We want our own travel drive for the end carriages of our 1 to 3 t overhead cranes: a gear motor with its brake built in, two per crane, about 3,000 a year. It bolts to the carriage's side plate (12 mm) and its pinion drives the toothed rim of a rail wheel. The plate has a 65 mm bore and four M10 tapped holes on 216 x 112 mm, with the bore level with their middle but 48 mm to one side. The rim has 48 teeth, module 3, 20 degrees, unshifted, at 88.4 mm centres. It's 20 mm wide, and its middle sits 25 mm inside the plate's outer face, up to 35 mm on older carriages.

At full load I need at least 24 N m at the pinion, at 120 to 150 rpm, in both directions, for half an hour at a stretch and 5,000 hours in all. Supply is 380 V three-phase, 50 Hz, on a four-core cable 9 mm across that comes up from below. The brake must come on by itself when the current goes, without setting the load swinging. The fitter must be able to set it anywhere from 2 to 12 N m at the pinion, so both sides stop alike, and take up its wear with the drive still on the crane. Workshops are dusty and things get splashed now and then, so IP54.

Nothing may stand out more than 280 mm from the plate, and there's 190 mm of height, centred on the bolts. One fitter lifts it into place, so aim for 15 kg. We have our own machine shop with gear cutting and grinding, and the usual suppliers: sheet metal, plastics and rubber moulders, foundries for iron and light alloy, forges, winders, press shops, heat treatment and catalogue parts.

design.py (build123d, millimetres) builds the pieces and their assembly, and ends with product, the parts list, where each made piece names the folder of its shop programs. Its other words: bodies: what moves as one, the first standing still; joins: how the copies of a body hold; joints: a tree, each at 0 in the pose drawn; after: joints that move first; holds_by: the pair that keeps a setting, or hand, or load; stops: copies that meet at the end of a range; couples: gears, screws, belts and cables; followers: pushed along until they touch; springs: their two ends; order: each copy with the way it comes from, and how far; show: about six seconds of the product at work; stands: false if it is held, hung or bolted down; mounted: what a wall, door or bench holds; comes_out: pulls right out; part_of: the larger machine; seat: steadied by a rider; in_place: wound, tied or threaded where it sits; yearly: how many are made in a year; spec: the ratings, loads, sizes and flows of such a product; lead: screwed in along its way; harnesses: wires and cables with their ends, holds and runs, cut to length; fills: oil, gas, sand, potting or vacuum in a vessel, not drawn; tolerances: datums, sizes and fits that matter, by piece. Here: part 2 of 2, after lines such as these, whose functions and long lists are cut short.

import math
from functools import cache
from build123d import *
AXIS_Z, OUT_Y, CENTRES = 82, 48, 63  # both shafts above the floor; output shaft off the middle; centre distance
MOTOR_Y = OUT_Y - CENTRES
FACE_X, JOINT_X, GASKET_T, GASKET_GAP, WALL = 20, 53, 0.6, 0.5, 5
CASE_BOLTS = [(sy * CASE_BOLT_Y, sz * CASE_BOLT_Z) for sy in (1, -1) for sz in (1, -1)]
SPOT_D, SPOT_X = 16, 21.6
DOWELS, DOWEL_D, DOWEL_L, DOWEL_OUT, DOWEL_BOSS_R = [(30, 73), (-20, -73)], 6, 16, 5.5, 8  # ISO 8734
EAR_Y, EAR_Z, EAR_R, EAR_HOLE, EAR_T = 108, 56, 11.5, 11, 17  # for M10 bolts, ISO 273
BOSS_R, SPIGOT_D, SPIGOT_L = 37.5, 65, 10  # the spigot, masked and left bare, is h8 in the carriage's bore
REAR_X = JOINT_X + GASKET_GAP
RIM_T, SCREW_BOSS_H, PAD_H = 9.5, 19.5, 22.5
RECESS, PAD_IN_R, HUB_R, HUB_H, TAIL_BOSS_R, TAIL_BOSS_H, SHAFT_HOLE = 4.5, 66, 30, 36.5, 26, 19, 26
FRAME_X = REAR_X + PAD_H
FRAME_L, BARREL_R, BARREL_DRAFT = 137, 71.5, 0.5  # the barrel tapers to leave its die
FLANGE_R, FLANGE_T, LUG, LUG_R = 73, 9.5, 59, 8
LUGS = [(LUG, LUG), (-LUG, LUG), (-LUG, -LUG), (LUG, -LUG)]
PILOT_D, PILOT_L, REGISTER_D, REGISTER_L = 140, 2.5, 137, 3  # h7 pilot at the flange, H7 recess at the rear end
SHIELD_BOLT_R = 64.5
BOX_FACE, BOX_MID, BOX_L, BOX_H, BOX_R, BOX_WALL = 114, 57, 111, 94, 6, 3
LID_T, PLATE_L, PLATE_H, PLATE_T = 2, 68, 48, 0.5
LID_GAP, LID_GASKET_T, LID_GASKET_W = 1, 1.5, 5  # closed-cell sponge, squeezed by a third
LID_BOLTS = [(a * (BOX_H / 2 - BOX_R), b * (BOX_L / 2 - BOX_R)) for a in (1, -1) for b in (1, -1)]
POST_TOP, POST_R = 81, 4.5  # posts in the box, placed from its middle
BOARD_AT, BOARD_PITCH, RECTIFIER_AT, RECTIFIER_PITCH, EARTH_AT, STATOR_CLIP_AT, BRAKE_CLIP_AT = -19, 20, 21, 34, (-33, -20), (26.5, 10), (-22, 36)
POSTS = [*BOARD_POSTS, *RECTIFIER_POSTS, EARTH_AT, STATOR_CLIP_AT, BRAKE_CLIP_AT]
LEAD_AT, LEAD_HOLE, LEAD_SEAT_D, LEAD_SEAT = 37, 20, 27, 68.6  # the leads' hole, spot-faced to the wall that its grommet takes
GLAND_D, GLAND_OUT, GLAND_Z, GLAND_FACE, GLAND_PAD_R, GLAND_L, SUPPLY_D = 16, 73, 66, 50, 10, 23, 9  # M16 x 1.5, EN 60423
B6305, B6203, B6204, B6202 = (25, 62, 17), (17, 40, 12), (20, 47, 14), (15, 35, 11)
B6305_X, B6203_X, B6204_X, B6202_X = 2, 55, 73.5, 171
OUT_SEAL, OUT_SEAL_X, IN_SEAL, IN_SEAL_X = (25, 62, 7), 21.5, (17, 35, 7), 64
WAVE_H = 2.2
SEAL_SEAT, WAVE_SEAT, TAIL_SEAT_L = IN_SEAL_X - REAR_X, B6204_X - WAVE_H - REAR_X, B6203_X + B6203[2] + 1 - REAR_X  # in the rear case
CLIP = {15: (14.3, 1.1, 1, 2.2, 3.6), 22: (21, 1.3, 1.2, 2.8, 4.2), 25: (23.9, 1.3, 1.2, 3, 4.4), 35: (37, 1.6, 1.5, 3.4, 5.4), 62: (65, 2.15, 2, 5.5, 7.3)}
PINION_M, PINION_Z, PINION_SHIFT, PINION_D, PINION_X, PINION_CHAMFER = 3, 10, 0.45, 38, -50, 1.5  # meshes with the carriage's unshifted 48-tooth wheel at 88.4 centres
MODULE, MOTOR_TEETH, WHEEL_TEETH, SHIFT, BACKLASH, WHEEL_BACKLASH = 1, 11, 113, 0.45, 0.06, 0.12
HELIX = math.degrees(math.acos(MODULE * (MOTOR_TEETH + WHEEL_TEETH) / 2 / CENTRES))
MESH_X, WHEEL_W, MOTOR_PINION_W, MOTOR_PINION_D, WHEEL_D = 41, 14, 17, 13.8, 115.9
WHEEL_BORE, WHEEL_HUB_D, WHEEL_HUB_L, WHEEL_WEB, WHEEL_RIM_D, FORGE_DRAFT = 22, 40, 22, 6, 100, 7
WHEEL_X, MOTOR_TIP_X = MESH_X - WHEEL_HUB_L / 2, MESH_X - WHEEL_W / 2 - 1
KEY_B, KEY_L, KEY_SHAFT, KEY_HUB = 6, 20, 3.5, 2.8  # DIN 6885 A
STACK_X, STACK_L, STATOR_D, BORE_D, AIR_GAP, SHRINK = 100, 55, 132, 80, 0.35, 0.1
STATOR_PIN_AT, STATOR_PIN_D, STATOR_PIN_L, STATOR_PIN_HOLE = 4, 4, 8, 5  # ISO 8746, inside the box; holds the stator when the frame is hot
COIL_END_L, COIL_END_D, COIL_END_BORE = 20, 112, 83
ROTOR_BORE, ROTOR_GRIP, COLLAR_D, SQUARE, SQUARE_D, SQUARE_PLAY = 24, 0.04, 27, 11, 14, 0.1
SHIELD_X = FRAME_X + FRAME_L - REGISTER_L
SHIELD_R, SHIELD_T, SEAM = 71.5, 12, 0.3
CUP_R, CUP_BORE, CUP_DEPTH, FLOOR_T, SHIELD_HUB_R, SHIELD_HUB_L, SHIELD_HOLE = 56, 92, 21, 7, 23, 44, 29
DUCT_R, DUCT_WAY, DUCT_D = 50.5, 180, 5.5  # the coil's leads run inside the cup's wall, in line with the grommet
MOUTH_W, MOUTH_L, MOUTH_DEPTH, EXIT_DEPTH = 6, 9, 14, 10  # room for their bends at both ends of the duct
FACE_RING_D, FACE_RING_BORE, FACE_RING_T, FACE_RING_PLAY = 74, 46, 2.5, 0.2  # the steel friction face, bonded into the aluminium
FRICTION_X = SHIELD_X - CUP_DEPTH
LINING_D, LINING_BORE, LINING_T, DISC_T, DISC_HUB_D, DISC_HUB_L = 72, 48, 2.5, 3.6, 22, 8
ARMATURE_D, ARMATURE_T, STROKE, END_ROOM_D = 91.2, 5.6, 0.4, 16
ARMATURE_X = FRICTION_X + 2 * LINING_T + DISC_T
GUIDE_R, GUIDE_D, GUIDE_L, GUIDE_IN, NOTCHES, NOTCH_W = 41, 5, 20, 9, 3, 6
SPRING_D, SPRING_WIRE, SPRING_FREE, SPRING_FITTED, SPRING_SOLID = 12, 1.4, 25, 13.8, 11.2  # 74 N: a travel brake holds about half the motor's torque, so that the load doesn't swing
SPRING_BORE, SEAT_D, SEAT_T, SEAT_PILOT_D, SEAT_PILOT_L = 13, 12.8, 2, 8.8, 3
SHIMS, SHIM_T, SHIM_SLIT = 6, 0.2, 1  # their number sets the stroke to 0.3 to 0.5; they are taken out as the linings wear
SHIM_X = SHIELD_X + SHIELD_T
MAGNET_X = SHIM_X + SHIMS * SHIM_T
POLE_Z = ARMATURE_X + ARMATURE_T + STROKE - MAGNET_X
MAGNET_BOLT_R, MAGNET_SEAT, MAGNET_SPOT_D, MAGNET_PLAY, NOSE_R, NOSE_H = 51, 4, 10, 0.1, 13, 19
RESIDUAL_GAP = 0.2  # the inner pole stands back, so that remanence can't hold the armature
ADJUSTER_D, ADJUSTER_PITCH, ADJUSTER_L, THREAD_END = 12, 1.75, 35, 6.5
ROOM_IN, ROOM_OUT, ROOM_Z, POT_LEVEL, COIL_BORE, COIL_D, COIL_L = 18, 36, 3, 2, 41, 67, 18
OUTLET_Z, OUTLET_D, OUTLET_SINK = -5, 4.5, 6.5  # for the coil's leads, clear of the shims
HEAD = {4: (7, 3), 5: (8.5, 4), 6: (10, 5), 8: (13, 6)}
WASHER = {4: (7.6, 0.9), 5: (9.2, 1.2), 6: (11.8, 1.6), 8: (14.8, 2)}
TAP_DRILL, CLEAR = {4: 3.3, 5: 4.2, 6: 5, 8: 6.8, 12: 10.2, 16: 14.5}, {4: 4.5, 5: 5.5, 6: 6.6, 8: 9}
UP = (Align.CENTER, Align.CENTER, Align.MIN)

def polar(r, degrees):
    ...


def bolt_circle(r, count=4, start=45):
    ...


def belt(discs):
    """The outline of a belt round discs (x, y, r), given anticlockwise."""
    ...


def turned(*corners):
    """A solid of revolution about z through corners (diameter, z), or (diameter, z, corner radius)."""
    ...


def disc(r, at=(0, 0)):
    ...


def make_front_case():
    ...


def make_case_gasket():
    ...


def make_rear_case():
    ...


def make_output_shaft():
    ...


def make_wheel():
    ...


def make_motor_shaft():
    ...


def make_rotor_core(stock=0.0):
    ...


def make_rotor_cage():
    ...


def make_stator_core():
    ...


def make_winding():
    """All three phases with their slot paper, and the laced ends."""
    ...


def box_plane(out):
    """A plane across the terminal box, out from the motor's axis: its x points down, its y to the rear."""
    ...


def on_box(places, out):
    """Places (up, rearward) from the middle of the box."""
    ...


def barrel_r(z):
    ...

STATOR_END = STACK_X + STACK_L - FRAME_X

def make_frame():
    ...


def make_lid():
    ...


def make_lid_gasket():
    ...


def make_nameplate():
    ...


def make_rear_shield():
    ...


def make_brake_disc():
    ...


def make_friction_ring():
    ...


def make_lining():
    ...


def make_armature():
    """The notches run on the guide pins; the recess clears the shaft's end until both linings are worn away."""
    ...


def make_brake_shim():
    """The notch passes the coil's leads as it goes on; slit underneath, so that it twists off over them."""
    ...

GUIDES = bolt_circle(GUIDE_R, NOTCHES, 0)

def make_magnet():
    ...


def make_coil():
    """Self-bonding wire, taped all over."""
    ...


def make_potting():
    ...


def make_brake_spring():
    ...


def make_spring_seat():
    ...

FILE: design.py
# ---------------------------------------------------------------- bought parts

def ring(bore, outside, width):
    return turned((bore, 0), (outside, 0), (outside, width), (bore, width))


def bearing_rings(bore, outside, width):
    race = bore + 0.32 * (outside - bore)
    inner = turned((bore + 0.6, 0), (race, 0), (race, width), (bore + 0.6, width), (bore, width - 0.3), (bore, 0.3))
    return inner, turned((race + 0.5, 0), (outside - 0.6, 0), (outside, 0.3), (outside, width - 0.3), (outside - 0.6, width), (race + 0.5, width))


def lip_seal(bore, outside, width):
    """The air side lies on z = 0."""
    return turned((bore + 3, 0), (outside - 1, 0), (outside, 0.7), (outside, width - 0.7), (outside - 1, width), (outside - 4, width), (outside - 4, 2),
                  (bore + 4.5, 2), (bore + 5, width - 0.5), (bore + 3, width - 0.5), (bore, width - 2), (bore + 3, 2))


def circlip(d):
    """DIN 471 on a shaft, DIN 472 in a bore."""
    floor, _, t, wide, lug = CLIP[d]
    r, way = floor / 2, 1 if floor < d else -1
    with BuildPart() as clip:
        with BuildSketch():
            Circle(max(r, r + way * lug))
            Circle(min(r, r + way * lug), mode=Mode.SUBTRACT)
            with Locations((0, -d)):
                Rectangle(3 * lug, 2 * d, mode=Mode.INTERSECT)
            add(disc(r + 0.8 * wide, (0, 0.2 * wide)) - disc(r) if way > 0 else disc(r) - disc(r - 0.8 * wide, (0, -0.2 * wide)))
            with Locations((0, -d)):
                Rectangle(lug, 2 * d, mode=Mode.SUBTRACT)
        extrude(amount=t)
    return clip.part


def make_wave_washer():
    t, rise = 0.6, (WAVE_H - 0.6) / 2
    rims = [Edge.make_spline([(*polar(d / 2, a), rise + rise * math.cos(math.radians(3 * a))) for a in range(0, 360, 10)], periodic=True) for d in (39.2, 46.6)]
    with BuildPart() as washer:
        extrude(Face.make_surface_from_curves(*rims), amount=t, dir=(0, 0, 1))
    return washer.part


def socket_screw(m, length):
    head, socket = HEAD[m]
    with BuildPart() as screw:
        add(turned((0, -length), (m - 1, -length), (m, 0.5 - length), (m, 0), (head, 0), (head, 0.9 * m), (head - 0.2 * m, m), (0, m)))
        with BuildSketch(Plane.XY.offset(m)):
            RegularPolygon(socket / 2, 6, major_radius=False)
        extrude(amount=-0.55 * m, mode=Mode.SUBTRACT)
    return screw.part


def spring_washer(m):
    with BuildPart() as washer:
        add(ring(m + 0.1, *WASHER[m]))
        with Locations(Location((m, 0, WASHER[m][1] / 2), (30, 0, 0))):
            Box(2 * m, 0.4, m, mode=Mode.SUBTRACT)
    return washer.part


def hexagon(flats, height, bore=0):
    with BuildPart() as nut:
        with BuildSketch():
            RegularPolygon(flats / 2, 6, major_radius=False)
        extrude(amount=height)
        add(turned((bore, 0), (flats - 0.2, 0), (1.2 * flats, 0.06 * flats), (1.2 * flats, height - 0.06 * flats), (flats - 0.2, height), (bore, height)), mode=Mode.INTERSECT)
    return nut.part


def make_adjuster():
    with BuildPart() as screw:
        add(turned((0, 0), (ADJUSTER_D, 0), (ADJUSTER_D, 0.6 - ADJUSTER_L), (ADJUSTER_D - 1.2, -ADJUSTER_L), (0, -ADJUSTER_L)))
        with BuildSketch():
            RegularPolygon(3, 6, major_radius=False)
        extrude(amount=-8, mode=Mode.SUBTRACT)
    return screw.part


def make_stator_pin():
    d = STATOR_PIN_D
    return turned((0, -STATOR_PIN_L), (d - 1, -STATOR_PIN_L), (d, 1.2 - STATOR_PIN_L), (d, 0), (7, 0), (7, 2.4, 2.3), (0, 2.4))


def pin(d, length):
    return turned((0, 0), (d - 0.6, 0), (d, 1), (d, length - 0.5), (d - 0.6, length), (0, length))


def make_key():
    with BuildPart() as key:
        with BuildSketch():
            SlotOverall(KEY_L, KEY_B)
        extrude(amount=KEY_B)
        chamfer(key.edges().filter_by(Plane.XY), 0.3)
    return key.part


def make_gland():
    with BuildPart() as gland:
        add(hexagon(19, 3.5))
        add(turned((0, -8), (GLAND_D, -8), (GLAND_D, 0), (15, 0), (15, 7), (18.5, 7), (18.5, GLAND_L, 4), (0, GLAND_L)))
        with Locations((0, 0, 6.5)):
            add(hexagon(19, 10))
        with Locations((0, 0, -8)):
            Cylinder(SUPPLY_D / 2, GLAND_L + 8, align=UP, mode=Mode.SUBTRACT)
    return gland.part


BOARD_T, FOOT_T, STUD_H, STUD_FOOT, NUT_T, TONGUE_T, LUG_T, LUG_L, LUG_D = 10, 4, 23, 1.5, 3.2, 0.8, 1.6, 14, 4.2
RECTIFIER_H, CLAMP_PITCH, CLAMP_D, CLAMP_DEPTH = 16, 10, 3, 8
GROMMET_BORE, GROMMET_D, GROMMET_BARB_D, GROMMET_GROOVE, GROMMET_LIP = 15, 25, 22, 3, 2
STATOR_CLIP_D, BRAKE_CLIP_D, BAND_W, BAND_T, LINER_T, CLIP_REACH = 7, 3, 9, 0.5, 1.2, 10.5
# IEC 60034-8: W2 U2 V2 stand over U1 V1 W1, so that the same links make star or delta. Places (down, rearward) on the board
STUDS = {name: (side * BOARD_PITCH / 2, k * BOARD_PITCH) for side, row in ((1, ("U1", "V1", "W1")), (-1, ("W2", "U2", "V2"))) for k, name in enumerate(row, -1)}
BRAKE_STUDS = ("V1", "W1")


def upper_seat(stud):
    """The top of a stud's lower nut, which clamps the rings of winding and rectifier."""
    return BOARD_T + STUD_FOOT + TONGUE_T * (2 if stud in BRAKE_STUDS else 1) + NUT_T


def make_terminal_board():
    with BuildPart() as board:
        with BuildSketch():
            RectangleRounded(32, 52, 3)
            with GridLocations(0, BOARD_PITCH, 1, 2):
                Circle(CLEAR[4] / 2, mode=Mode.SUBTRACT)
        extrude(amount=BOARD_T)
        with Locations((0, 0, FOOT_T)), GridLocations(0, BOARD_PITCH, 1, 2):  # the earthed screws are sunk, clear of the link
            Cylinder(4.1, BOARD_T, align=UP, mode=Mode.SUBTRACT)
    return board.part


def make_terminal_studs():
    """Six M4 studs with two nuts each. The upper ones clamp the supply's rings and the star links, on spring washers."""
    with BuildPart() as studs:
        with BuildSketch(Plane.XY.offset(upper_seat("U2"))):
            with Locations(STUDS["U2"]):
                SlotCenterToCenter(2 * BOARD_PITCH, 8, rotation=90)
        extrude(amount=TONGUE_T)
        for name, place in STUDS.items():
            with Locations((*place, BOARD_T)):
                Cylinder(2, STUD_H - BOARD_T, align=UP)
                Cylinder(4, STUD_FOOT, align=UP)
            with Locations((*place, upper_seat(name) + TONGUE_T)):
                Cylinder(WASHER[4][0] / 2, WASHER[4][1], align=UP)
                with Locations((0, 0, -TONGUE_T - NUT_T), (0, 0, WASHER[4][1])):
                    add(hexagon(7, NUT_T))
    return studs.part


def make_rectifier():
    """Four spring terminals, entered from the lid's side, each with the slot that opens it: AC toward the board, DC toward the grommet."""
    with BuildPart() as block:
        with BuildSketch():
            RectangleRounded(RECTIFIER_PITCH + 10, 20, 2)
            with GridLocations(RECTIFIER_PITCH, 0, 2, 1):
                Circle(CLEAR[4] / 2, mode=Mode.SUBTRACT)
        extrude(amount=FOOT_T)
        Box(RECTIFIER_PITCH - 10, 20, RECTIFIER_H, align=UP)
        with BuildSketch(Plane.XY.offset(RECTIFIER_H)):
            with GridLocations(CLAMP_PITCH, CLAMP_PITCH, 2, 2):
                Circle(CLAMP_D / 2)
            with GridLocations(CLAMP_PITCH + 8, CLAMP_PITCH, 2, 2):
                Rectangle(1.5, CLAMP_D)
        extrude(amount=-CLAMP_DEPTH, mode=Mode.SUBTRACT)
    return block.part


def make_earth_lug():
    with BuildPart() as lug:
        with BuildSketch():
            add(belt([(0, 0, 4), (LUG_L / 2, 0, 2)]))
            Circle(4.3 / 2, mode=Mode.SUBTRACT)
        extrude(amount=LUG_T)
        with Locations(Plane.YZ.offset(LUG_L / 2) * Pos(0, LUG_D / 2)):
            add(ring(LUG_D - LUG_T, LUG_D, LUG_L / 2))
    return lug.part


def make_grommet():
    """Pushed in from the box: the tapered lip snaps behind the barrel's wall."""
    top, neck, foot, edge = GROMMET_LIP, -GROMMET_GROOVE, -GROMMET_GROOVE - GROMMET_LIP, 0.8
    return turned((GROMMET_BORE, foot, edge), (LEAD_HOLE - 1, foot), (GROMMET_BARB_D, neck - 0.5), (LEAD_HOLE, neck), (LEAD_HOLE, 0), (GROMMET_D, 0),
                  (GROMMET_D, top, edge), (GROMMET_BORE, top, edge))


def clip_eye(d):
    """The middle of a P-clip's loop, which hangs beside its post; z is the way of the leads."""
    return Plane.XZ.location * Pos(CLIP_REACH, BAND_T - LINER_T - d / 2)


def p_clip(d):
    """The band, drawn closed, and its liner."""
    eye, r = Plane(clip_eye(d)), d / 2 + LINER_T
    with BuildPart() as band:
        with BuildSketch():
            Rectangle(CLIP_REACH, BAND_W, align=(Align.MIN, Align.CENTER))
            Circle(BAND_W / 2)
            Circle(CLEAR[4] / 2, mode=Mode.SUBTRACT)
        extrude(amount=2 * BAND_T)
        with Locations(eye):
            Cylinder(r + BAND_T, BAND_W)
            Cylinder(r, BAND_W, mode=Mode.SUBTRACT)
    with BuildPart(eye) as liner:
        Cylinder(r, BAND_W + 2)
        Cylinder(d / 2, BAND_W + 2, mode=Mode.SUBTRACT)
    return band.part, liner.part


# ---------------------------------------------------------------- assembly

def at(y, x, z=0, flip=False):
    """A piece's place: its z along the shafts, or against them."""
    return Plane.YZ.location * Location((y, AXIS_Z + z, x), (180 * flip, 0, 0))


def screws(m, faces):
    """The places of screws on spring washers."""
    return [face * Pos(0, 0, WASHER[m][1]) for face in faces]


FRAME = at(MOTOR_Y, FRAME_X)
CASE_SEATS = [at(y, SPOT_X, z, flip=True) for y, z in CASE_BOLTS]
FRAME_SEATS = [at(MOTOR_Y + y, FRAME_X + FLANGE_T, z) for y, z in LUGS]
SHIELD_SEATS = [at(MOTOR_Y + y, SHIM_X, z) for y, z in bolt_circle(SHIELD_BOLT_R)]
MAGNET_SEATS = [at(MOTOR_Y + y, MAGNET_X + MAGNET_SEAT, z) for y, z in bolt_circle(MAGNET_BOLT_R)]
LID_SEATS = [FRAME * place for place in on_box(LID_BOLTS, BOX_FACE + LID_T)]
POST_SEATS = [FRAME * place for place in on_box(POSTS[:4], POST_TOP + FOOT_T)]
BOARD, RECTIFIER, EARTH = (FRAME * place for place in on_box([(0, BOARD_AT), (0, RECTIFIER_AT), EARTH_AT], POST_TOP))
EARTH_SEAT, EARTH_LUG = EARTH * Pos(0, 0, LUG_T), EARTH * Rot(0, 0, 90)
STATOR_CLIP, BRAKE_CLIP = (FRAME * place * Rot(0, 0, turn) for place, turn in zip(on_box([STATOR_CLIP_AT, BRAKE_CLIP_AT], POST_TOP), (180, 90)))
CLIP_SEATS = [clip * Pos(0, 0, 2 * BAND_T) for clip in (STATOR_CLIP, BRAKE_CLIP)]
SPRING_X = ARMATURE_X + ARMATURE_T
ADJUSTER_X = SPRING_X + SPRING_FITTED + SEAT_T

if __name__ == "__main__":
    (in6305, out6305), (in6203, out6203), (in6204, out6204), (in6202, out6202) = (bearing_rings(*b) for b in (B6305, B6203, B6204, B6202))
    lining, shim, washer5, screw5, short5 = make_lining(), make_brake_shim(), spring_washer(5), socket_screw(5, 22), socket_screw(5, 14)
    (stator_band, stator_liner), (brake_band, brake_liner) = p_clip(STATOR_CLIP_D), p_clip(BRAKE_CLIP_D)
    assembly = Compound(children=[
        at(0, 0) * make_front_case(),  # Front case-1
        at(0, JOINT_X + (GASKET_GAP - GASKET_T) / 2) * make_case_gasket(),  # Case gasket-1
        at(MOTOR_Y, REAR_X) * make_rear_case(),  # Rear case-1
        *[at(y, JOINT_X + DOWEL_OUT, z, flip=True) * pin(DOWEL_D, DOWEL_L) for y, z in DOWELS],  # Dowel
        *[place * spring_washer(8) for place in CASE_SEATS],  # Case washer
        *[place * socket_screw(8, 45) for place in screws(8, CASE_SEATS)],  # Case screw
        at(OUT_Y, 0) * make_output_shaft(),  # Output shaft-1
        at(OUT_Y, MESH_X) * make_wheel(),  # Wheel-1
        at(OUT_Y + WHEEL_BORE / 2 - KEY_SHAFT, MESH_X) * Rot(0, 90, 0) * make_key(),  # Key-1
        at(OUT_Y, B6305_X) * in6305,  # Output bearing inner-1
        at(OUT_Y, B6305_X) * out6305,  # Output bearing outer-1
        at(OUT_Y, B6305_X + B6305[2]) * circlip(25),  # Output shaft circlip-1
        at(OUT_Y, B6305_X + B6305[2]) * circlip(62),  # Case circlip-1
        at(OUT_Y, OUT_SEAL_X) * lip_seal(*OUT_SEAL),  # Output seal-1
        at(OUT_Y, WHEEL_X + WHEEL_HUB_L) * circlip(22),  # Wheel circlip-1
        at(OUT_Y, B6203_X) * in6203,  # Tail bearing inner-1
        at(OUT_Y, B6203_X) * out6203,  # Tail bearing outer-1
        at(MOTOR_Y, IN_SEAL_X + IN_SEAL[2], flip=True) * lip_seal(*IN_SEAL),  # Input seal-1
        at(MOTOR_Y, B6204_X - WAVE_H) * make_wave_washer(),  # Wave washer-1
        at(MOTOR_Y, B6204_X) * in6204,  # Front motor bearing inner-1
        at(MOTOR_Y, B6204_X) * out6204,  # Front motor bearing outer-1
        at(MOTOR_Y, 0) * make_motor_shaft(),  # Motor shaft-1
        at(MOTOR_Y, STACK_X) * make_rotor_core(),  # Rotor core-1
        at(MOTOR_Y, STACK_X) * make_rotor_cage(),  # Rotor cage-1
        at(MOTOR_Y, STACK_X) * make_stator_core(),  # Stator core-1
        at(MOTOR_Y, STACK_X) * make_winding(),  # Winding-1
        FRAME * make_frame(),  # Motor frame-1
        FRAME * on_box([(0, STATOR_PIN_AT)], barrel_r(BOX_MID))[0] * make_stator_pin(),  # Stator pin-1
        *[place * spring_washer(6) for place in FRAME_SEATS],  # Frame washer
        *[place * socket_screw(6, 20) for place in screws(6, FRAME_SEATS)],  # Frame screw
        at(MOTOR_Y, SHIELD_X) * make_rear_shield(),  # Rear shield-1
        at(MOTOR_Y, FRICTION_X - FACE_RING_T) * make_friction_ring(),  # Friction ring-1
        at(MOTOR_Y, B6202_X) * in6202,  # Rear motor bearing inner-1
        at(MOTOR_Y, B6202_X) * out6202,  # Rear motor bearing outer-1
        at(MOTOR_Y, B6202_X, flip=True) * circlip(35),  # Shield circlip-1
        at(MOTOR_Y, B6202_X + B6202[2]) * circlip(15),  # Motor shaft circlip-1
        *[place * washer5 for place in SHIELD_SEATS + MAGNET_SEATS + LID_SEATS],  # Spring washer
        *[place * screw5 for place in screws(5, SHIELD_SEATS)],  # Shield screw
        at(MOTOR_Y, FRICTION_X) * lining,  # Lining-1
        at(MOTOR_Y, FRICTION_X + LINING_T) * make_brake_disc(),  # Brake disc-1
        at(MOTOR_Y, ARMATURE_X - LINING_T) * lining,  # Lining-2
        at(MOTOR_Y, ARMATURE_X) * make_armature(),  # Armature-1
        at(MOTOR_Y, SPRING_X) * make_brake_spring(),  # Brake spring-1
        at(MOTOR_Y, SPRING_X + SPRING_FITTED) * make_spring_seat(),  # Spring seat-1
        *[at(MOTOR_Y, SHIM_X + k * SHIM_T) * shim for k in range(SHIMS)],  # Brake shim
        at(MOTOR_Y, MAGNET_X) * make_magnet(),  # Brake magnet-1
        at(MOTOR_Y, MAGNET_X) * make_coil(),  # Brake coil-1
        at(MOTOR_Y, MAGNET_X) * make_potting(),  # Potting-1
        *[at(MOTOR_Y + y, MAGNET_X + POLE_Z + GUIDE_IN, z, flip=True) * pin(GUIDE_D, GUIDE_L) for y, z in GUIDES],  # Guide pin
        at(MOTOR_Y, ADJUSTER_X + ADJUSTER_L) * make_adjuster(),  # Adjuster-1
        at(MOTOR_Y, MAGNET_X + NOSE_H) * hexagon(18, 6, ADJUSTER_D),  # Locknut-1
        BOARD * make_terminal_board(),  # Terminal board-1
        BOARD * make_terminal_studs(),  # Terminal studs-1
        RECTIFIER * make_rectifier(),  # Rectifier-1
        EARTH_LUG * make_earth_lug(),  # Earth lug-1
        FRAME * on_box([(0, LEAD_AT)], LEAD_SEAT)[0] * make_grommet(),  # Grommet-1
        STATOR_CLIP * stator_band,  # Large P-clip band-1
        STATOR_CLIP * stator_liner,  # Large P-clip liner-1
        BRAKE_CLIP * brake_band,  # Small P-clip band-1
        BRAKE_CLIP * brake_liner,  # Small P-clip liner-1
        *[place * spring_washer(4) for place in [*POST_SEATS, EARTH_SEAT, *CLIP_SEATS]],  # Box washer
        *[place * socket_screw(4, 12) for place in screws(4, POST_SEATS)],  # Board screw
        screws(4, [EARTH_SEAT])[0] * socket_screw(4, 8),  # Earth screw-1
        *[place * socket_screw(4, 8) for place in screws(4, CLIP_SEATS)],  # Clip screw
        FRAME * Plane.XZ.location * Pos(-GLAND_OUT, GLAND_Z, GLAND_FACE) * make_gland(),  # Cable gland-1
        FRAME * box_plane(BOX_FACE - LID_GASKET_T).location * make_lid_gasket(),  # Lid gasket-1
        FRAME * box_plane(BOX_FACE).location * make_lid(),  # Lid-1
        FRAME * box_plane(BOX_FACE + LID_T).location * make_nameplate(),  # Nameplate-1
        *[place * short5 for place in screws(5, MAGNET_SEATS + LID_SEATS)],  # Cover screw
    ])

ORANGE, BRIGHT = "#d9620f paint", "bright steel"  # the unit is sprayed once assembled, screws and all; here piece by piece
ALONG, FRONT, REAR, SIDE = [1, 0, 0], [-1, 0, 0], [1, 0, 0], [0, -1, 0]
RATIO = WHEEL_TEETH / MOTOR_TEETH
MOTOR_NM, TOOTH_FORCE = 2.73, 1900
# The brake is set from the solid spring, a turn and a half back; once the spring is free it holds nothing, and screw and nut come off
IN_NOSE, SEAT_BACK = MAGNET_X + NOSE_H - ADJUSTER_X, MAGNET_X + THREAD_END - ADJUSTER_X
SCREWED_IN, SCREWED_OUT, NUT_OFF = (round(way / ADJUSTER_PITCH * 360) for way in (SPRING_SOLID - SPRING_FITTED, ADJUSTER_L, ADJUSTER_L - IN_NOSE + 1))


def made(name, material, finish, **more):
    return {name: {"folder": name.lower().replace(" ", "_"), "material": material, "finish": finish, **more}}


def bought(name, sold_as, material, finish, **more):
    return {name: {"bought": sold_as, "material": material, "finish": finish, **more}}


def bought_clip(name, d):
    sold_as = f"P-clip {d} mm, band {BAND_W} wide, rubber-lined steel, M4"
    return {**bought(f"{name} band", sold_as, "zinc steel", "zinc steel"), **bought(f"{name} liner", sold_as, "rubber EPDM", "black rubber", flexible=True)}


def fit(at, size, position=None):
    return {"at": at, "size": size, **({"position": position} if position else {})}


def level(at, place):
    return {"at": at, "place": place}


def thickness(r, t, place):
    return {"datums": [[0, r, 0]], "features": [level([0, r, t], place)]}


def seat_k5(d, x):
    return fit([0, d / 2, x + 5], [0, 0.011 if d > 18 else 0.009])  # k5 begins a thousandth or two over the size


def copies(name, first, last):
    return [f"{name}-{k}" for k in range(first, last + 1)]


def put(names, way=None, travel=80):
    return {"put": names if isinstance(names, list) else [names], **({"from": way, "travel": travel} if way else {})}


def on_motor(x, r=0, angle=0):
    y, z = polar(r, angle)
    return [x, MOTOR_Y + y, AXIS_Z + z]


def in_box(up, along, out):
    return [FRAME_X + BOX_MID + along, MOTOR_Y - out, AXIS_Z + up]


# ---------------------------------------------------------------- wiring

INWARD, UPWARD, DOWNWARD = [0, 1, 0], [0, 0, 1], [0, 0, -1]
MOTOR_AMPS, BRAKE_AMPS, LINE_AMPS = 1.2, 0.09, 1.3
LINES = {"U1": "L1", "V1": "L2", "W1": "L3"}
COLOURS = {"U1": "brown", "V1": "black", "W1": "grey", "U2": "white", "V2": "orange", "W2": "violet"}
LOWER_SEAT, UNDER_BOARD, GLAND_AT, OUTLET_X = BOARD_T + STUD_FOOT, POST_TOP - 5, GLAND_Z - BOX_MID, MAGNET_X + OUTLET_Z
GLAND_GRIP, JACKET_IN, JACKET_OUT = GLAND_FACE + 15, 26, 12  # the gland's seal, below the axis; the cable's jacket on both sides of it

# The wire to each stud: its ring's turn from downward toward the rear, its free length, and the places (up, rearward, out) along which it is led
STATOR_WAYS = {
    "U1": (0, 117, [(18, -36, UNDER_BOARD), (-18, -40, UNDER_BOARD), (-28, -40, 85)]),
    "V1": (-25, 101, [(16, -18, UNDER_BOARD), (-16, -21, UNDER_BOARD), (-27, -28, 85)]),
    "W1": (-15, 90, [(16, 0, UNDER_BOARD), (-16, -1, UNDER_BOARD), (-27, -5, 85)]),
    "W2": (180, 65, [(38, -22, 82)]),
    "U2": (180, 47, [(36, -12, 84)]),
    "V2": (180, 34, [(35, 0, 86)]),
}
FEED_WAYS = {"V1": (130, 39, [(1, -1, 99), (3, 10, 108)]), "W1": (60, 39, [(-23, 20, 99), (-14, 19, 108)])}
# L2 and L3 are equally long, so that they can change studs to reverse the travel
SUPPLY_WAYS = {
    "U1": (15, 76, [(-29, 6, 81), (-34, -3, 95), (-37, -22, 99)]),
    "V1": (15, 62, [(-29, 11, 84), (-33, 5, 101), (-31, -8, 103)]),
    "W1": (20, 62, [(-29, 17, 82), (-30, 23, 96), (-31, 12, 104)]),
}


def on_stud(stud, seat, ways, **more):
    """An insulated crimp ring, seat above the foot of the board."""
    (down, along), (fall, rear) = STUDS[stud], polar(1, ways[stud][0])
    return {"on": "Terminal studs-1", "by": "ring M4", "at": in_box(-down, BOARD_AT + along, POST_TOP + seat), "out": [rear, 0, -fall], "row": SIDE, **more}


def on_rectifier(up, along, **more):
    """A ferrule in one of the four spring terminals: up and along are 1 or -1."""
    return {"on": "Rectifier-1", "by": "ferrule", "at": in_box(up * CLAMP_PITCH / 2, RECTIFIER_AT + along * CLAMP_PITCH / 2, POST_TOP + RECTIFIER_H), "out": SIDE, **more}


def run(start, length, places, end, **more):
    return {"via": [start, length, *[in_box(*place) for place in places], end], **more}


# Six leads are brazed to the coil ends and laced to the rear winding head before it is varnished. Both sleeves are silicone-coated glass braid
STATOR_LEADS = {
    "name": "Stator leads", "after": "Clip screw-1",
    "ends": {"winding": {"on": "Winding-1", "by": "lead", "at": in_box(0, LEAD_AT - 2, COIL_END_D / 2), "out": SIDE, "row": UPWARD},
             **{stud: on_stud(stud, LOWER_SEAT, STATOR_WAYS) for stud in STUDS}},
    "holds": {"clip": {"by": "Large P-clip liner-1", "at": list((STATOR_CLIP * clip_eye(STATOR_CLIP_D)).position), "along": FRONT}},
    "runs": [run("winding", 71, [(2, 34, 70), (18, 37, 81)], "clip", cover="white sleeve"),
             *[run("clip", *way[1:], stud) for stud, way in STATOR_WAYS.items()]],
    "wires": [[LINES.get(stud, "STAR"), f"winding.{stud}", f"{stud}.1", f"0.75 mm2 silicone 600 V {COLOURS[stud]}", MOTOR_AMPS] for stud in STUDS]}

RECTIFIER_FEEDS = [{
    "name": f"Rectifier feed {stud}", "after": "Clip screw-1",
    "ends": {stud: on_stud(stud, LOWER_SEAT + TONGUE_T, FEED_WAYS), "ac": on_rectifier(up, -1)},
    "runs": [run(stud, *FEED_WAYS[stud][1:], "ac")],
    "wires": [[LINES[stud], f"{stud}.1", "ac.1", "0.75 mm2 silicone 600 V red", BRAKE_AMPS]]} for stud, up in zip(BRAKE_STUDS, (1, -1))]

# Leads and sleeve are potted with the coil. The clip keeps their slack out of the motor; with it open, the bight behind it lets the magnet come 50 off
DUCT = [(x - FRAME_X - BOX_MID, r) for x, r in ((OUTLET_X, CUP_BORE / 2 - 4), (SHIM_X - MOUTH_DEPTH, DUCT_R), (FRICTION_X - FLOOR_T + EXIT_DEPTH, DUCT_R))]
BRAKE_LEADS = {
    "name": "Brake leads", "after": "@rotor",
    "ends": {"coil": {"on": "Brake coil-1", "by": "lead", "at": on_motor(OUTLET_X, COIL_D / 2, DUCT_WAY), "out": SIDE, "row": UPWARD},
             "plus": on_rectifier(-1, 1, after="Clip screw-2"), "minus": on_rectifier(1, 1, after="Clip screw-2")},
    "holds": {"clip": {"by": "Small P-clip liner-1", "at": list((BRAKE_CLIP * clip_eye(BRAKE_CLIP_D)).position), "along": DOWNWARD, "after": "Clip screw-2"},
              "fork": {"at": in_box(-15, 42, 104), "along": UPWARD}},
    "runs": [run("coil", 94, [*[(0, *place) for place in DUCT], (-1, 42, 66)], "clip", cover="white sleeve"),
             run("clip", 44, [(-32, 43, 90)], "fork", cover="white sleeve"),
             run("fork", 26, [(-6, 34, 108)], "plus"), run("fork", 34, [(2, 36, 108)], "minus")],
    "wires": [["BRAKE+", "coil.1", "plus.1", "0.5 mm2 PTFE 600 V red", BRAKE_AMPS], ["BRAKE-", "coil.2", "minus.1", "0.5 mm2 PTFE 600 V blue", BRAKE_AMPS]]}

# The end of the crane's cable, behind the crane's fuses, overload relay and contactor. Its rings are crimped on after it has passed the gland;
# the earth core is the longest, and lets go last
SUPPLY = {
    "name": "Supply", "after": "Earth screw-1",
    "ends": {"crane": {"by": "open", "at": in_box(-GLAND_GRIP - JACKET_OUT, GLAND_AT, GLAND_OUT), "out": UPWARD},
             "strip": {"by": "strip", "at": in_box(JACKET_IN - GLAND_GRIP, GLAND_AT, GLAND_OUT), "along": UPWARD},
             **{stud: on_stud(stud, upper_seat(stud), SUPPLY_WAYS, fitted_in_place=True) for stud in LINES},
             "earth": {"on": "Earth screw-1", "drawn": "Earth lug-1", "by": "ring M4", "at": list((EARTH_LUG * Pos(LUG_L, 0, LUG_D / 2)).position), "out": REAR,
                       "fitted_in_place": True}},
    "holds": {"gland": {"by": "Cable gland-1", "at": in_box(-GLAND_GRIP, GLAND_AT, GLAND_OUT), "along": UPWARD}},
    "runs": [["crane", JACKET_OUT, "gland", JACKET_IN, "strip"], *[run("strip", *way[1:], stud) for stud, way in SUPPLY_WAYS.items()],
             run("strip", 90, [(-29, 19, 70), (-33, 34, 71), (-38, 34, 85), (-38, 12, 85)], "earth")],
    "cables": [{"kind": "4G1.5 flexible cable, 500 V, 90 C", "d": SUPPLY_D, "from": "crane", "to": "strip",
                "cores": [*[[net, net, net, COLOURS[stud], LINE_AMPS] for stud, net in LINES.items()], ["PE", "PE", "PE", "green-yellow", 0]]}],
    "wires": [*[[net, f"strip.{net}", f"{stud}.1", f"1.5 mm2 flex {COLOURS[stud]}", LINE_AMPS] for stud, net in LINES.items()],
              ["PE", "strip.PE", "earth.1", "1.5 mm2 flex green-yellow"]]}

product = {
    "name": "Crane end carriage gear motor",
    "yearly": 3000,
    "pieces": {
        **made("Front case", "cast iron", ORANGE),
        **made("Rear case", "cast iron", ORANGE),
        **made("Case gasket", "vulcanised fibre", "#5a2c10 plastic"),
        **made("Output shaft", "case-hardening steel 20MnCr5", "blackened steel"),
        **made("Wheel", "case-hardening steel 20MnCr5", BRIGHT),
        **made("Motor shaft", "case-hardening steel 20MnCr5", BRIGHT),
        **made("Rotor core", "electrical steel M400-50A", "steel"),
        **made("Rotor cage", "aluminium A380", "aluminium"),
        **made("Stator core", "electrical steel M400-50A", "steel"),
        **made("Winding", "copper winding", "copper"),
        **made("Motor frame", "aluminium A356", ORANGE),
        **made("Rear shield", "aluminium A356", ORANGE),
        **made("Friction ring", "mild steel S235", BRIGHT),
        **made("Brake disc", "alloy steel 42CrMo4", "blackened steel"),
        **made("Lining", "bakelite", "#4a3a2c plastic"),
        **made("Armature", "mild steel S235", "blackened steel"),
        **made("Brake spring", "spring steel", "spring steel"),
        **made("Spring seat", "free-cutting steel 11SMnPb30", "blackened steel"),
        **made("Brake shim", "stainless steel 304", "stainless steel"),
        **made("Brake magnet", "ductile iron", ORANGE,
               threads=[{"male": False, "d": ADJUSTER_D, "pitch": ADJUSTER_PITCH, "from": [0, 0, NOSE_H], "to": [0, 0, THREAD_END]}]),
        **made("Brake coil", "copper winding", "copper"),
        **made("Potting", "cast epoxy", "black plastic"),
        **made("Lid", "steel DC01", ORANGE),
        **made("Lid gasket", "foam", "black rubber"),
        **made("Nameplate", "aluminium 1050-H14", "#dcdfe8 paint"),
        # all four bearings are greased and sealed (2RS); balls and seals are not drawn
        **{f"{name} {side}": {"bought": f"BEARING {number}"} for side in ("inner", "outer") for name, number in (
            ("Output bearing", 6305), ("Tail bearing", 6203), ("Front motor bearing", 6204), ("Rear motor bearing", 6202))},
        **bought("Output seal", "rotary shaft seal 25 x 62 x 7, type A, nbr", "rubber", "black rubber", grams=32),
        **bought("Input seal", "rotary shaft seal 17 x 35 x 7, type A, nbr", "rubber", "black rubber", grams=11),
        **bought("Output shaft circlip", "shaft circlip DIN 471 25 x 1.2, groove 23.9 x 1.3", "spring steel", "blackened steel", flexible=True),
        **bought("Wheel circlip", "shaft circlip DIN 471 22 x 1.2, groove 21 x 1.3", "spring steel", "blackened steel", flexible=True),
        **bought("Motor shaft circlip", "shaft circlip DIN 471 15 x 1, groove 14.3 x 1.1", "spring steel", "blackened steel", flexible=True),
        **bought("Case circlip", "bore circlip DIN 472 62 x 2, groove 65 x 2.15", "spring steel", "blackened steel", flexible=True),
        **bought("Shield circlip", "bore circlip DIN 472 35 x 1.5, groove 37 x 1.6", "spring steel", "blackened steel", flexible=True),
        **bought("Wave washer", "wave spring washer for bearing 6204, 46.6 x 39.2 x 0.6, free height 4, 90 N at 2.2", "spring steel", BRIGHT, flexible=True),
        **bought("Key", "parallel key DIN6885 A 6 x 6 x 20, steel C45", "steel C45", BRIGHT),
        **bought("Dowel", "hardened dowel pin 6 m6 x 16, steel, ISO 8734", "hardened steel, 60 HRC", "ground steel"),
        **bought("Guide pin", "hardened dowel pin 5 m6 x 20, steel, ISO 8734", "hardened steel, 60 HRC", "ground steel"),
        **bought("Stator pin", "grooved pin 4 x 8, round head, steel, ISO 8746", "mild steel", "zinc steel"),
        **bought("Case washer", "spring lock washer M8, DIN 127 B, 8.1 x 14.8 x 2", "zinc steel", ORANGE),
        **bought("Frame washer", "spring lock washer M6, DIN 127 B, 6.1 x 11.8 x 1.6", "zinc steel", ORANGE),
        **bought("Spring washer", "spring lock washer M5, DIN 127 B, 5.1 x 9.2 x 1.2", "zinc steel", ORANGE),
        **bought("Box washer", "spring lock washer M4, DIN 127 B, 4.1 x 7.6 x 0.9", "zinc steel", "zinc steel"),
        "Case screw": {"bought": "ISO4762 M8x45", "finish": ORANGE},
        "Frame screw": {"bought": "ISO4762 M6x20", "finish": ORANGE},
        "Shield screw": {"bought": "ISO4762 M5x22", "finish": ORANGE},
        "Cover screw": {"bought": "ISO4762 M5x14", "finish": ORANGE},
        "Board screw": {"bought": "ISO4762 M4x12"},
        "Earth screw": {"bought": "ISO4762 M4x8"},
        "Clip screw": {"bought": "ISO4762 M4x8"},
        "Adjuster": {"bought": "ISO4026 M12x35"},
        "Locknut": {"bought": "ISO4035 M12"},
        **bought("Cable gland", "cable gland M16 x 1.5 with sealing face, cable 5 to 10, IP68", "PA6", "black plastic",
                 threads=[{"male": True, "d": GLAND_D, "pitch": 1.5, "from": [0, 0, 0], "to": [0, 0, -8]}]),
        **bought("Terminal board", "motor terminal board 52 x 32, six M4 studs with nuts and links, 500 V 16 A", "bakelite", "black plastic", grams=20),
        **bought("Terminal studs", "motor terminal board 52 x 32, six M4 studs with nuts and links, 500 V 16 A", "brass", "brass", grams=20),
        **bought("Earth lug", "bare ring terminal 2.5 mm2, M4", "copper, tinned", "tin"),
        **bought("Rectifier", "half-wave brake rectifier with varistor, 380 V AC to 170 V DC, 1 A, four spring terminals 0.25 to 1.5 mm2", "PBT-GF30 V0", "black plastic", grams=25),
        # the frame may pass 85 C, too hot for plain rubber grommets and nylon clips
        **bought("Grommet", "push-in silicone grommet for a 20 mm hole, 20 x 15, 3 mm panel", "silicone", "black rubber", grams=1.7, flexible=True),
        **bought_clip("Large P-clip", STATOR_CLIP_D),
        **bought_clip("Small P-clip", BRAKE_CLIP_D),
    },
    "bodies": {
        "frame": ["Front case-1"],
        "rotor": ["Motor shaft-1", "Rotor core-1", "Rotor cage-1", "Front motor bearing inner-1", "Rear motor bearing inner-1", "Motor shaft circlip-1"],
        "output": ["Output shaft-1", "Wheel-1", "Key-1", "Output bearing inner-1", "Tail bearing inner-1", "Output shaft circlip-1", "Wheel circlip-1"],
        "disc": ["Brake disc-1", "Lining-1", "Lining-2"],
        "armature": ["Armature-1"],
        "seat": ["Spring seat-1"],
        "adjuster": ["Adjuster-1"],
        "locknut": ["Locknut-1"],
    },

    "joins": [
        # bearings and lip seals are drawn at their nominal sizes; the k5 seats and the seals' rubber give the grip
        ["Output bearing inner-1", "Output shaft-1", "press"], ["Tail bearing inner-1", "Output shaft-1", "press"],
        ["Front motor bearing inner-1", "Motor shaft-1", "press"], ["Rear motor bearing inner-1", "Motor shaft-1", "press"],
        ["Output seal-1", "Front case-1", "press"], ["Input seal-1", "Rear case-1", "press"],
        *[[dowel, "Front case-1", "press"] for dowel in copies("Dowel", 1, 2)],
        *[[guide, "Brake magnet-1", "press"] for guide in copies("Guide pin", 1, 3)],
        ["Rotor core-1", "Motor shaft-1", "press"], ["Rotor cage-1", "Rotor core-1", "overmould"],
        ["Stator core-1", "Motor frame-1", "press"], ["Stator pin-1", "Motor frame-1", "press"],  # the stator is shrunk into the hot frame
        ["Winding-1", "Stator core-1", "glue"],  # wedged in the slots and varnished
        ["Potting-1", "Brake magnet-1", "glue"], ["Potting-1", "Brake coil-1", "overmould"],  # the resin is poured round the coil and sets in the magnet
        ["Friction ring-1", "Rear shield-1", "glue"],
        ["Lining-1", "Brake disc-1", "glue"], ["Lining-2", "Brake disc-1", "glue"], ["Nameplate-1", "Lid-1", "glue"], ["Lid gasket-1", "Lid-1", "glue"],
        ["Grommet-1", "Motor frame-1", "snap"],
    ],
    "joints": [
        # the stroke is that of a brake just set; wear doubles it before two shims come out
        {"name": "release", "type": "slide", "on": "frame", "moves": "armature", "at": on_motor(ARMATURE_X), "axis": ALONG, "range": [0, STROKE]},
        {"name": "motor", "type": "hinge", "on": "frame", "moves": "rotor", "at": on_motor(STACK_X), "axis": ALONG, "after": {"release": STROKE},
         "holds_by": ["Lining-1", "Friction ring-1"]},
        {"name": "float", "type": "slide", "on": "rotor", "moves": "disc", "at": on_motor(FRICTION_X), "axis": ALONG, "range": [0, STROKE],
         "after": {"release": STROKE}},
        {"name": "pinion", "type": "hinge", "on": "frame", "moves": "output", "at": [0, OUT_Y, AXIS_Z], "axis": ALONG},
        {"name": "lock", "type": "screw", "pitch": ADJUSTER_PITCH, "on": "adjuster", "moves": "locknut", "at": on_motor(MAGNET_X + NOSE_H), "axis": ALONG,
         "range": [0, NUT_OFF], "comes_out": True, "holds_by": ["Locknut-1", "Brake magnet-1"]},
        {"name": "adjust", "type": "screw", "pitch": ADJUSTER_PITCH, "on": "frame", "moves": "adjuster", "at": on_motor(MAGNET_X + NOSE_H), "axis": ALONG,
         "range": [SCREWED_IN, SCREWED_OUT], "after": {"lock": -SCREWED_IN}, "comes_out": True, "holds_by": ["Locknut-1", "Brake magnet-1"]},
        {"name": "preload", "type": "slide", "on": "frame", "moves": "seat", "at": on_motor(ADJUSTER_X), "axis": ALONG, "range": [SPRING_SOLID - SPRING_FITTED, SEAT_BACK]},
    ],
    "followers": [{"joint": "preload", "between": ["Spring seat-1", "Adjuster-1"], "toward": 1}],
    "stops": [
        {"joint": "release", "at": 0, "between": ["Armature-1", "Lining-2"]},
        {"joint": "release", "at": STROKE, "between": ["Armature-1", "Brake magnet-1"]},
        {"joint": "float", "at": 0, "between": ["Lining-1", "Friction ring-1"]},
        {"joint": "float", "at": STROKE, "between": ["Lining-2", "Armature-1"]},
    ],
    "couples": [{"follows": "pinion", "drive": "motor", "ratio": -1 / RATIO, "between": ["Wheel-1", "Motor shaft-1"]}],
    "springs": [{"copy": "Brake spring-1", "from": ["armature", on_motor(SPRING_X)], "to": ["seat", on_motor(SPRING_X + SPRING_FITTED)]}],
    "harnesses": [STATOR_LEADS, *RECTIFIER_FEEDS, BRAKE_LEADS, SUPPLY],
    "order": [
        {"group": "output shaft", "steps": [
            put("Output shaft-1"), put(["Output bearing inner-1", "Output bearing outer-1"], REAR), put("Output shaft circlip-1", REAR)]},
        put("Front case-1"), put(copies("Dowel", 1, 2), REAR), put("@output shaft", REAR, 120), put("Case circlip-1", REAR), put("Output seal-1", REAR),
        {"put": ["Key-1"], "path": [[0, 5, 0], [40, 0, 0]]}, put("Wheel-1", REAR), put("Wheel circlip-1", REAR),
        put(["Tail bearing inner-1", "Tail bearing outer-1"], REAR),
        put("Case gasket-1", REAR), put("Rear case-1", REAR), put(copies("Case washer", 1, 4), FRONT), put(copies("Case screw", 1, 4), FRONT),
        put("Input seal-1", REAR), put("Wave washer-1", REAR),
        {"group": "stator", "steps": [put("Stator core-1"), {"put": ["Winding-1"], "in_place": "wound"}]},
        # the stator goes in with its leads folded into its bore; once the frame is cold they are threaded from its open rear end, and the box is wired on the bench
        {"group": "frame", "steps": [
            put("Motor frame-1"), put("@stator", FRONT, 120), put("Stator pin-1", SIDE), put("Grommet-1", SIDE),
            put(["Terminal board-1", "Terminal studs-1"], SIDE), put(copies("Box washer", 1, 2), SIDE), put(copies("Board screw", 1, 2), SIDE),
            put("Rectifier-1", SIDE), put(copies("Box washer", 3, 4), SIDE), put(copies("Board screw", 3, 4), SIDE),
            put(["Large P-clip band-1", "Large P-clip liner-1"], SIDE), put("Box washer-6", SIDE), put("Clip screw-1", SIDE)]},
        put("@frame", REAR, 140), put(copies("Frame washer", 1, 4), REAR), put(copies("Frame screw", 1, 4), REAR),
        {"group": "shield", "steps": [
            put("Rear shield-1"), put("Friction ring-1", REAR), put(["Rear motor bearing inner-1", "Rear motor bearing outer-1"], FRONT), put("Shield circlip-1", FRONT)]},
        {"group": "cast rotor", "steps": [put("Rotor core-1"), put("Rotor cage-1", REAR)]},  # the cage is cast in place
        {"group": "disc", "steps": [put("Brake disc-1"), put("Lining-1", FRONT), put("Lining-2", REAR)]},
        {"group": "magnet", "steps": [
            put("Brake magnet-1"), put(copies("Guide pin", 1, 3), FRONT), put("Brake coil-1", FRONT), {"put": ["Potting-1"], "in_place": "poured"},
            *[put(name, FRONT) for name in copies("Brake shim", 1, SHIMS)[::-1]], put("Spring seat-1", FRONT), put("Brake spring-1", FRONT), put("Armature-1", FRONT)]},
        {"group": "adjuster", "steps": [put("Adjuster-1"), put("Locknut-1", FRONT)]},
        # rotor, shield and brake are built on the bench: each bearing is pressed by its inner ring with the shaft backed up, and the duct is threaded in the open
        {"group": "rotor", "steps": [
            put("Motor shaft-1"), put("@cast rotor", REAR, 110), put(["Front motor bearing inner-1", "Front motor bearing outer-1"], FRONT),
            put("@shield", REAR), put("Motor shaft circlip-1", REAR), put("@disc", REAR), put("@magnet", REAR),
            put(copies("Spring washer", 5, 8), REAR), put(copies("Cover screw", 1, 4), REAR), put("@adjuster", REAR)]},
        # the coil's leads are passed through the grommet with the shield 70 off, and drawn in as it goes home; it turns only while the teeth enter
        {"put": ["@rotor"], "path": [[MOTOR_PINION_W, 0, 0], [200, 0, 0]], "lead": math.pi * MODULE * MOTOR_TEETH / math.sin(math.radians(HELIX)), "at": on_motor(0)},
        put(copies("Spring washer", 1, 4), REAR), put(copies("Shield screw", 1, 4), REAR),
        put(["Small P-clip band-1", "Small P-clip liner-1"], SIDE), put("Box washer-7", SIDE), put("Clip screw-2", SIDE),
        put("Cable gland-1", DOWNWARD), put("Earth lug-1", SIDE), put("Box washer-5", SIDE), put("Earth screw-1", SIDE),
        {"group": "lid", "steps": [put("Lid-1"), put("Lid gasket-1", INWARD)]},
        put("@lid", SIDE), put(copies("Spring washer", 9, 12), SIDE), put(copies("Cover screw", 5, 8), SIDE),
        put("Nameplate-1", SIDE),
    ],
    "show": [
        {"move": {"release": STROKE, "float": STROKE / 2}, "seconds": 0.4},
        {"move": {"motor": 3600}, "seconds": 3, "steady": True},
        {"move": {"motor": 0}, "seconds": 2.4, "steady": True},
        {"move": {"release": 0, "float": 0}, "seconds": 0.4},
    ],
    "stands": False,
    "mounted": ["Front case-1"],
    "part_of": "end carriage of an overhead crane",
    "fills": [{"in": "Front case-1", "of": "grease", "litres": 0.45}],  # semi-fluid lithium EP 0, packed for life; it covers the mesh
    "tolerances": {
        "Front case": {"general": "ISO 2768-mK", "datums": [[EAR_Y, EAR_Z + EAR_R - 3, 0], [OUT_Y, 0, B6305_X + 5]],
                       "features": [fit([OUT_Y, 0, B6305_X + 5], "H7", 0.03), fit([OUT_Y + SPIGOT_D / 2, 0, -SPIGOT_L / 2], "h8"),
                                    fit([OUT_Y, 0, OUT_SEAL_X + 3], "H8"),
                                    *[{"at": [*at, JOINT_X - 3], "position": 0.025} for at in DOWELS]]},
        "Rear case": {"general": "ISO 2768-mK", "datums": [[0, AXIS_Z - 3, 0], [CENTRES, 0, 5]],
                      "features": [fit([CENTRES, 0, 5], "H7", 0.03), fit([0, 0, HUB_H - 5], "H7", 0.04), fit([PILOT_D / 2, 0, PAD_H - 1.5], "H7", 0.04),
                                   fit([0, 0, SEAL_SEAT + 3], "H8"), level([B6204[1] / 2 - 2, 0, WAVE_SEAT], 0.1), level([LUG + 5, LUG, PAD_H], 0.1),
                                   *[{"at": [x - MOTOR_Y, y, 3], "position": 0.025} for x, y in DOWELS]]},
        "Motor frame": {"general": "ISO 2768-mK", "datums": [[LUG + 5, LUG, 0], [PILOT_D / 2, 0, -1]],
                        "features": [fit([PILOT_D / 2, 0, -1], "js7"), fit([STATOR_D / 2, 0, STATOR_END - 10], "H7", 0.03),
                                     fit([REGISTER_D / 2, 0, FRAME_L - 1], "H7", 0.05), level([*polar(SHIELD_BOLT_R - 3.2, 45), FRAME_L - REGISTER_L], 0.1)]},
        "Rear shield": {"general": "ISO 2768-mK", "datums": [[SHIELD_BOLT_R, 0, 0], [REGISTER_D / 2, 0, 2]],
                        "features": [fit([REGISTER_D / 2, 0, 2], "js7"), fit([0, 0, B6202_X - SHIELD_X + 5], "H7", 0.03), fit([CUP_BORE / 2, 0, 0], "H8"),
                                     level([B6202[1] / 2 - 1.5, 0, B6202_X + B6202[2] - SHIELD_X], 0.1),
                                     level([0, CUP_R, SHIELD_T], 0.05), level([0, LINING_D / 2, -CUP_DEPTH - FACE_RING_T], 0.05)]},
        "Brake magnet": {"general": "ISO 2768-mK", "datums": [[0, MAGNET_BOLT_R, 0], [CUP_BORE / 2, 0, POLE_Z / 2]],
                         "features": [fit([CUP_BORE / 2, 0, POLE_Z / 2], "js8"), level([0, GUIDE_R, POLE_Z], 0.03), level([0, ROOM_IN - 5, POLE_Z + RESIDUAL_GAP], 0.03)]},
        "Friction ring": thickness(LINING_D / 2, FACE_RING_T, 0.02),
        "Armature": thickness(LINING_D / 2, ARMATURE_T, 0.02),
        "Brake disc": thickness(LINING_BORE / 2, DISC_T, 0.03),
        "Lining": thickness(LINING_D / 2 - 5, LINING_T, 0.04),
        "Wheel": {"datums": [[0, WHEEL_BORE / 2 + 3, -WHEEL_HUB_L / 2]], "features": [fit([0, WHEEL_BORE / 2, 0], "H7")]},
        "Rotor core": {"datums": [[0, ROTOR_BORE / 2 + 3, 0]], "features": [fit([0, ROTOR_BORE / 2, STACK_L / 2], "H7"), fit([0, BORE_D / 2 - AIR_GAP, STACK_L / 2], "js7")]},
        "Stator core": {"datums": [[0, STATOR_D / 2 - 3, STACK_L]], "features": [fit([0, (STATOR_D + SHRINK) / 2, STACK_L / 2], "js6")]},
        "Output shaft": {"general": "ISO 2768-mK", "datums": [[B6305[0] / 2 + 2, 0, B6305_X], [B6305[0] / 2, 0, B6305_X + 5]],
                         "features": [seat_k5(B6305[0], B6305_X), seat_k5(WHEEL_BORE, WHEEL_X), seat_k5(B6203[0], B6203_X)]},
        "Motor shaft": {"general": "ISO 2768-mK", "datums": [[B6202[0] / 2 + 1, 0, B6202_X], [B6204[0] / 2, 0, B6204_X + 5]],
                        "features": [seat_k5(B6204[0], B6204_X), seat_k5(B6202[0], B6202_X), fit([0, IN_SEAL[0] / 2, IN_SEAL_X + 3], "h9"),
                                     fit([0, (ROTOR_BORE + ROTOR_GRIP) / 2, STACK_X + 5], "js6"), level([0, COLLAR_D / 2 - 1.5, B6204_X + B6204[2]], 0.1)]},
    },
    "spec": {
        "volts": 380, "watts": 400, "ip": 54, "rpm": 1400, "size": [304, 257, 164], "grams": 18300,
        "mates": [["Front case-1", "spigot 65 h8"], ["Front case-1", "holes 216 x 112"], ["Output shaft-1", "gear module 3, 10 teeth, 88.4 from a wheel of 48"],
                  ["Motor frame-1", "M16x1.5"]],
        "work": [{"drive": "motor", "by": "motor", "out": "pinion", "travel": 360 / RATIO, "newtons": 25000, "rated": 1000 * MOTOR_NM}],
        "loads": [{"joint": "motor", "newton_metres": MOTOR_NM},
                  {"on": "Output shaft-1", "newtons": TOOTH_FORCE, "way": [0, 0, 1], "at": [PINION_X / 2, OUT_Y, AXIS_Z]}],
    },
}
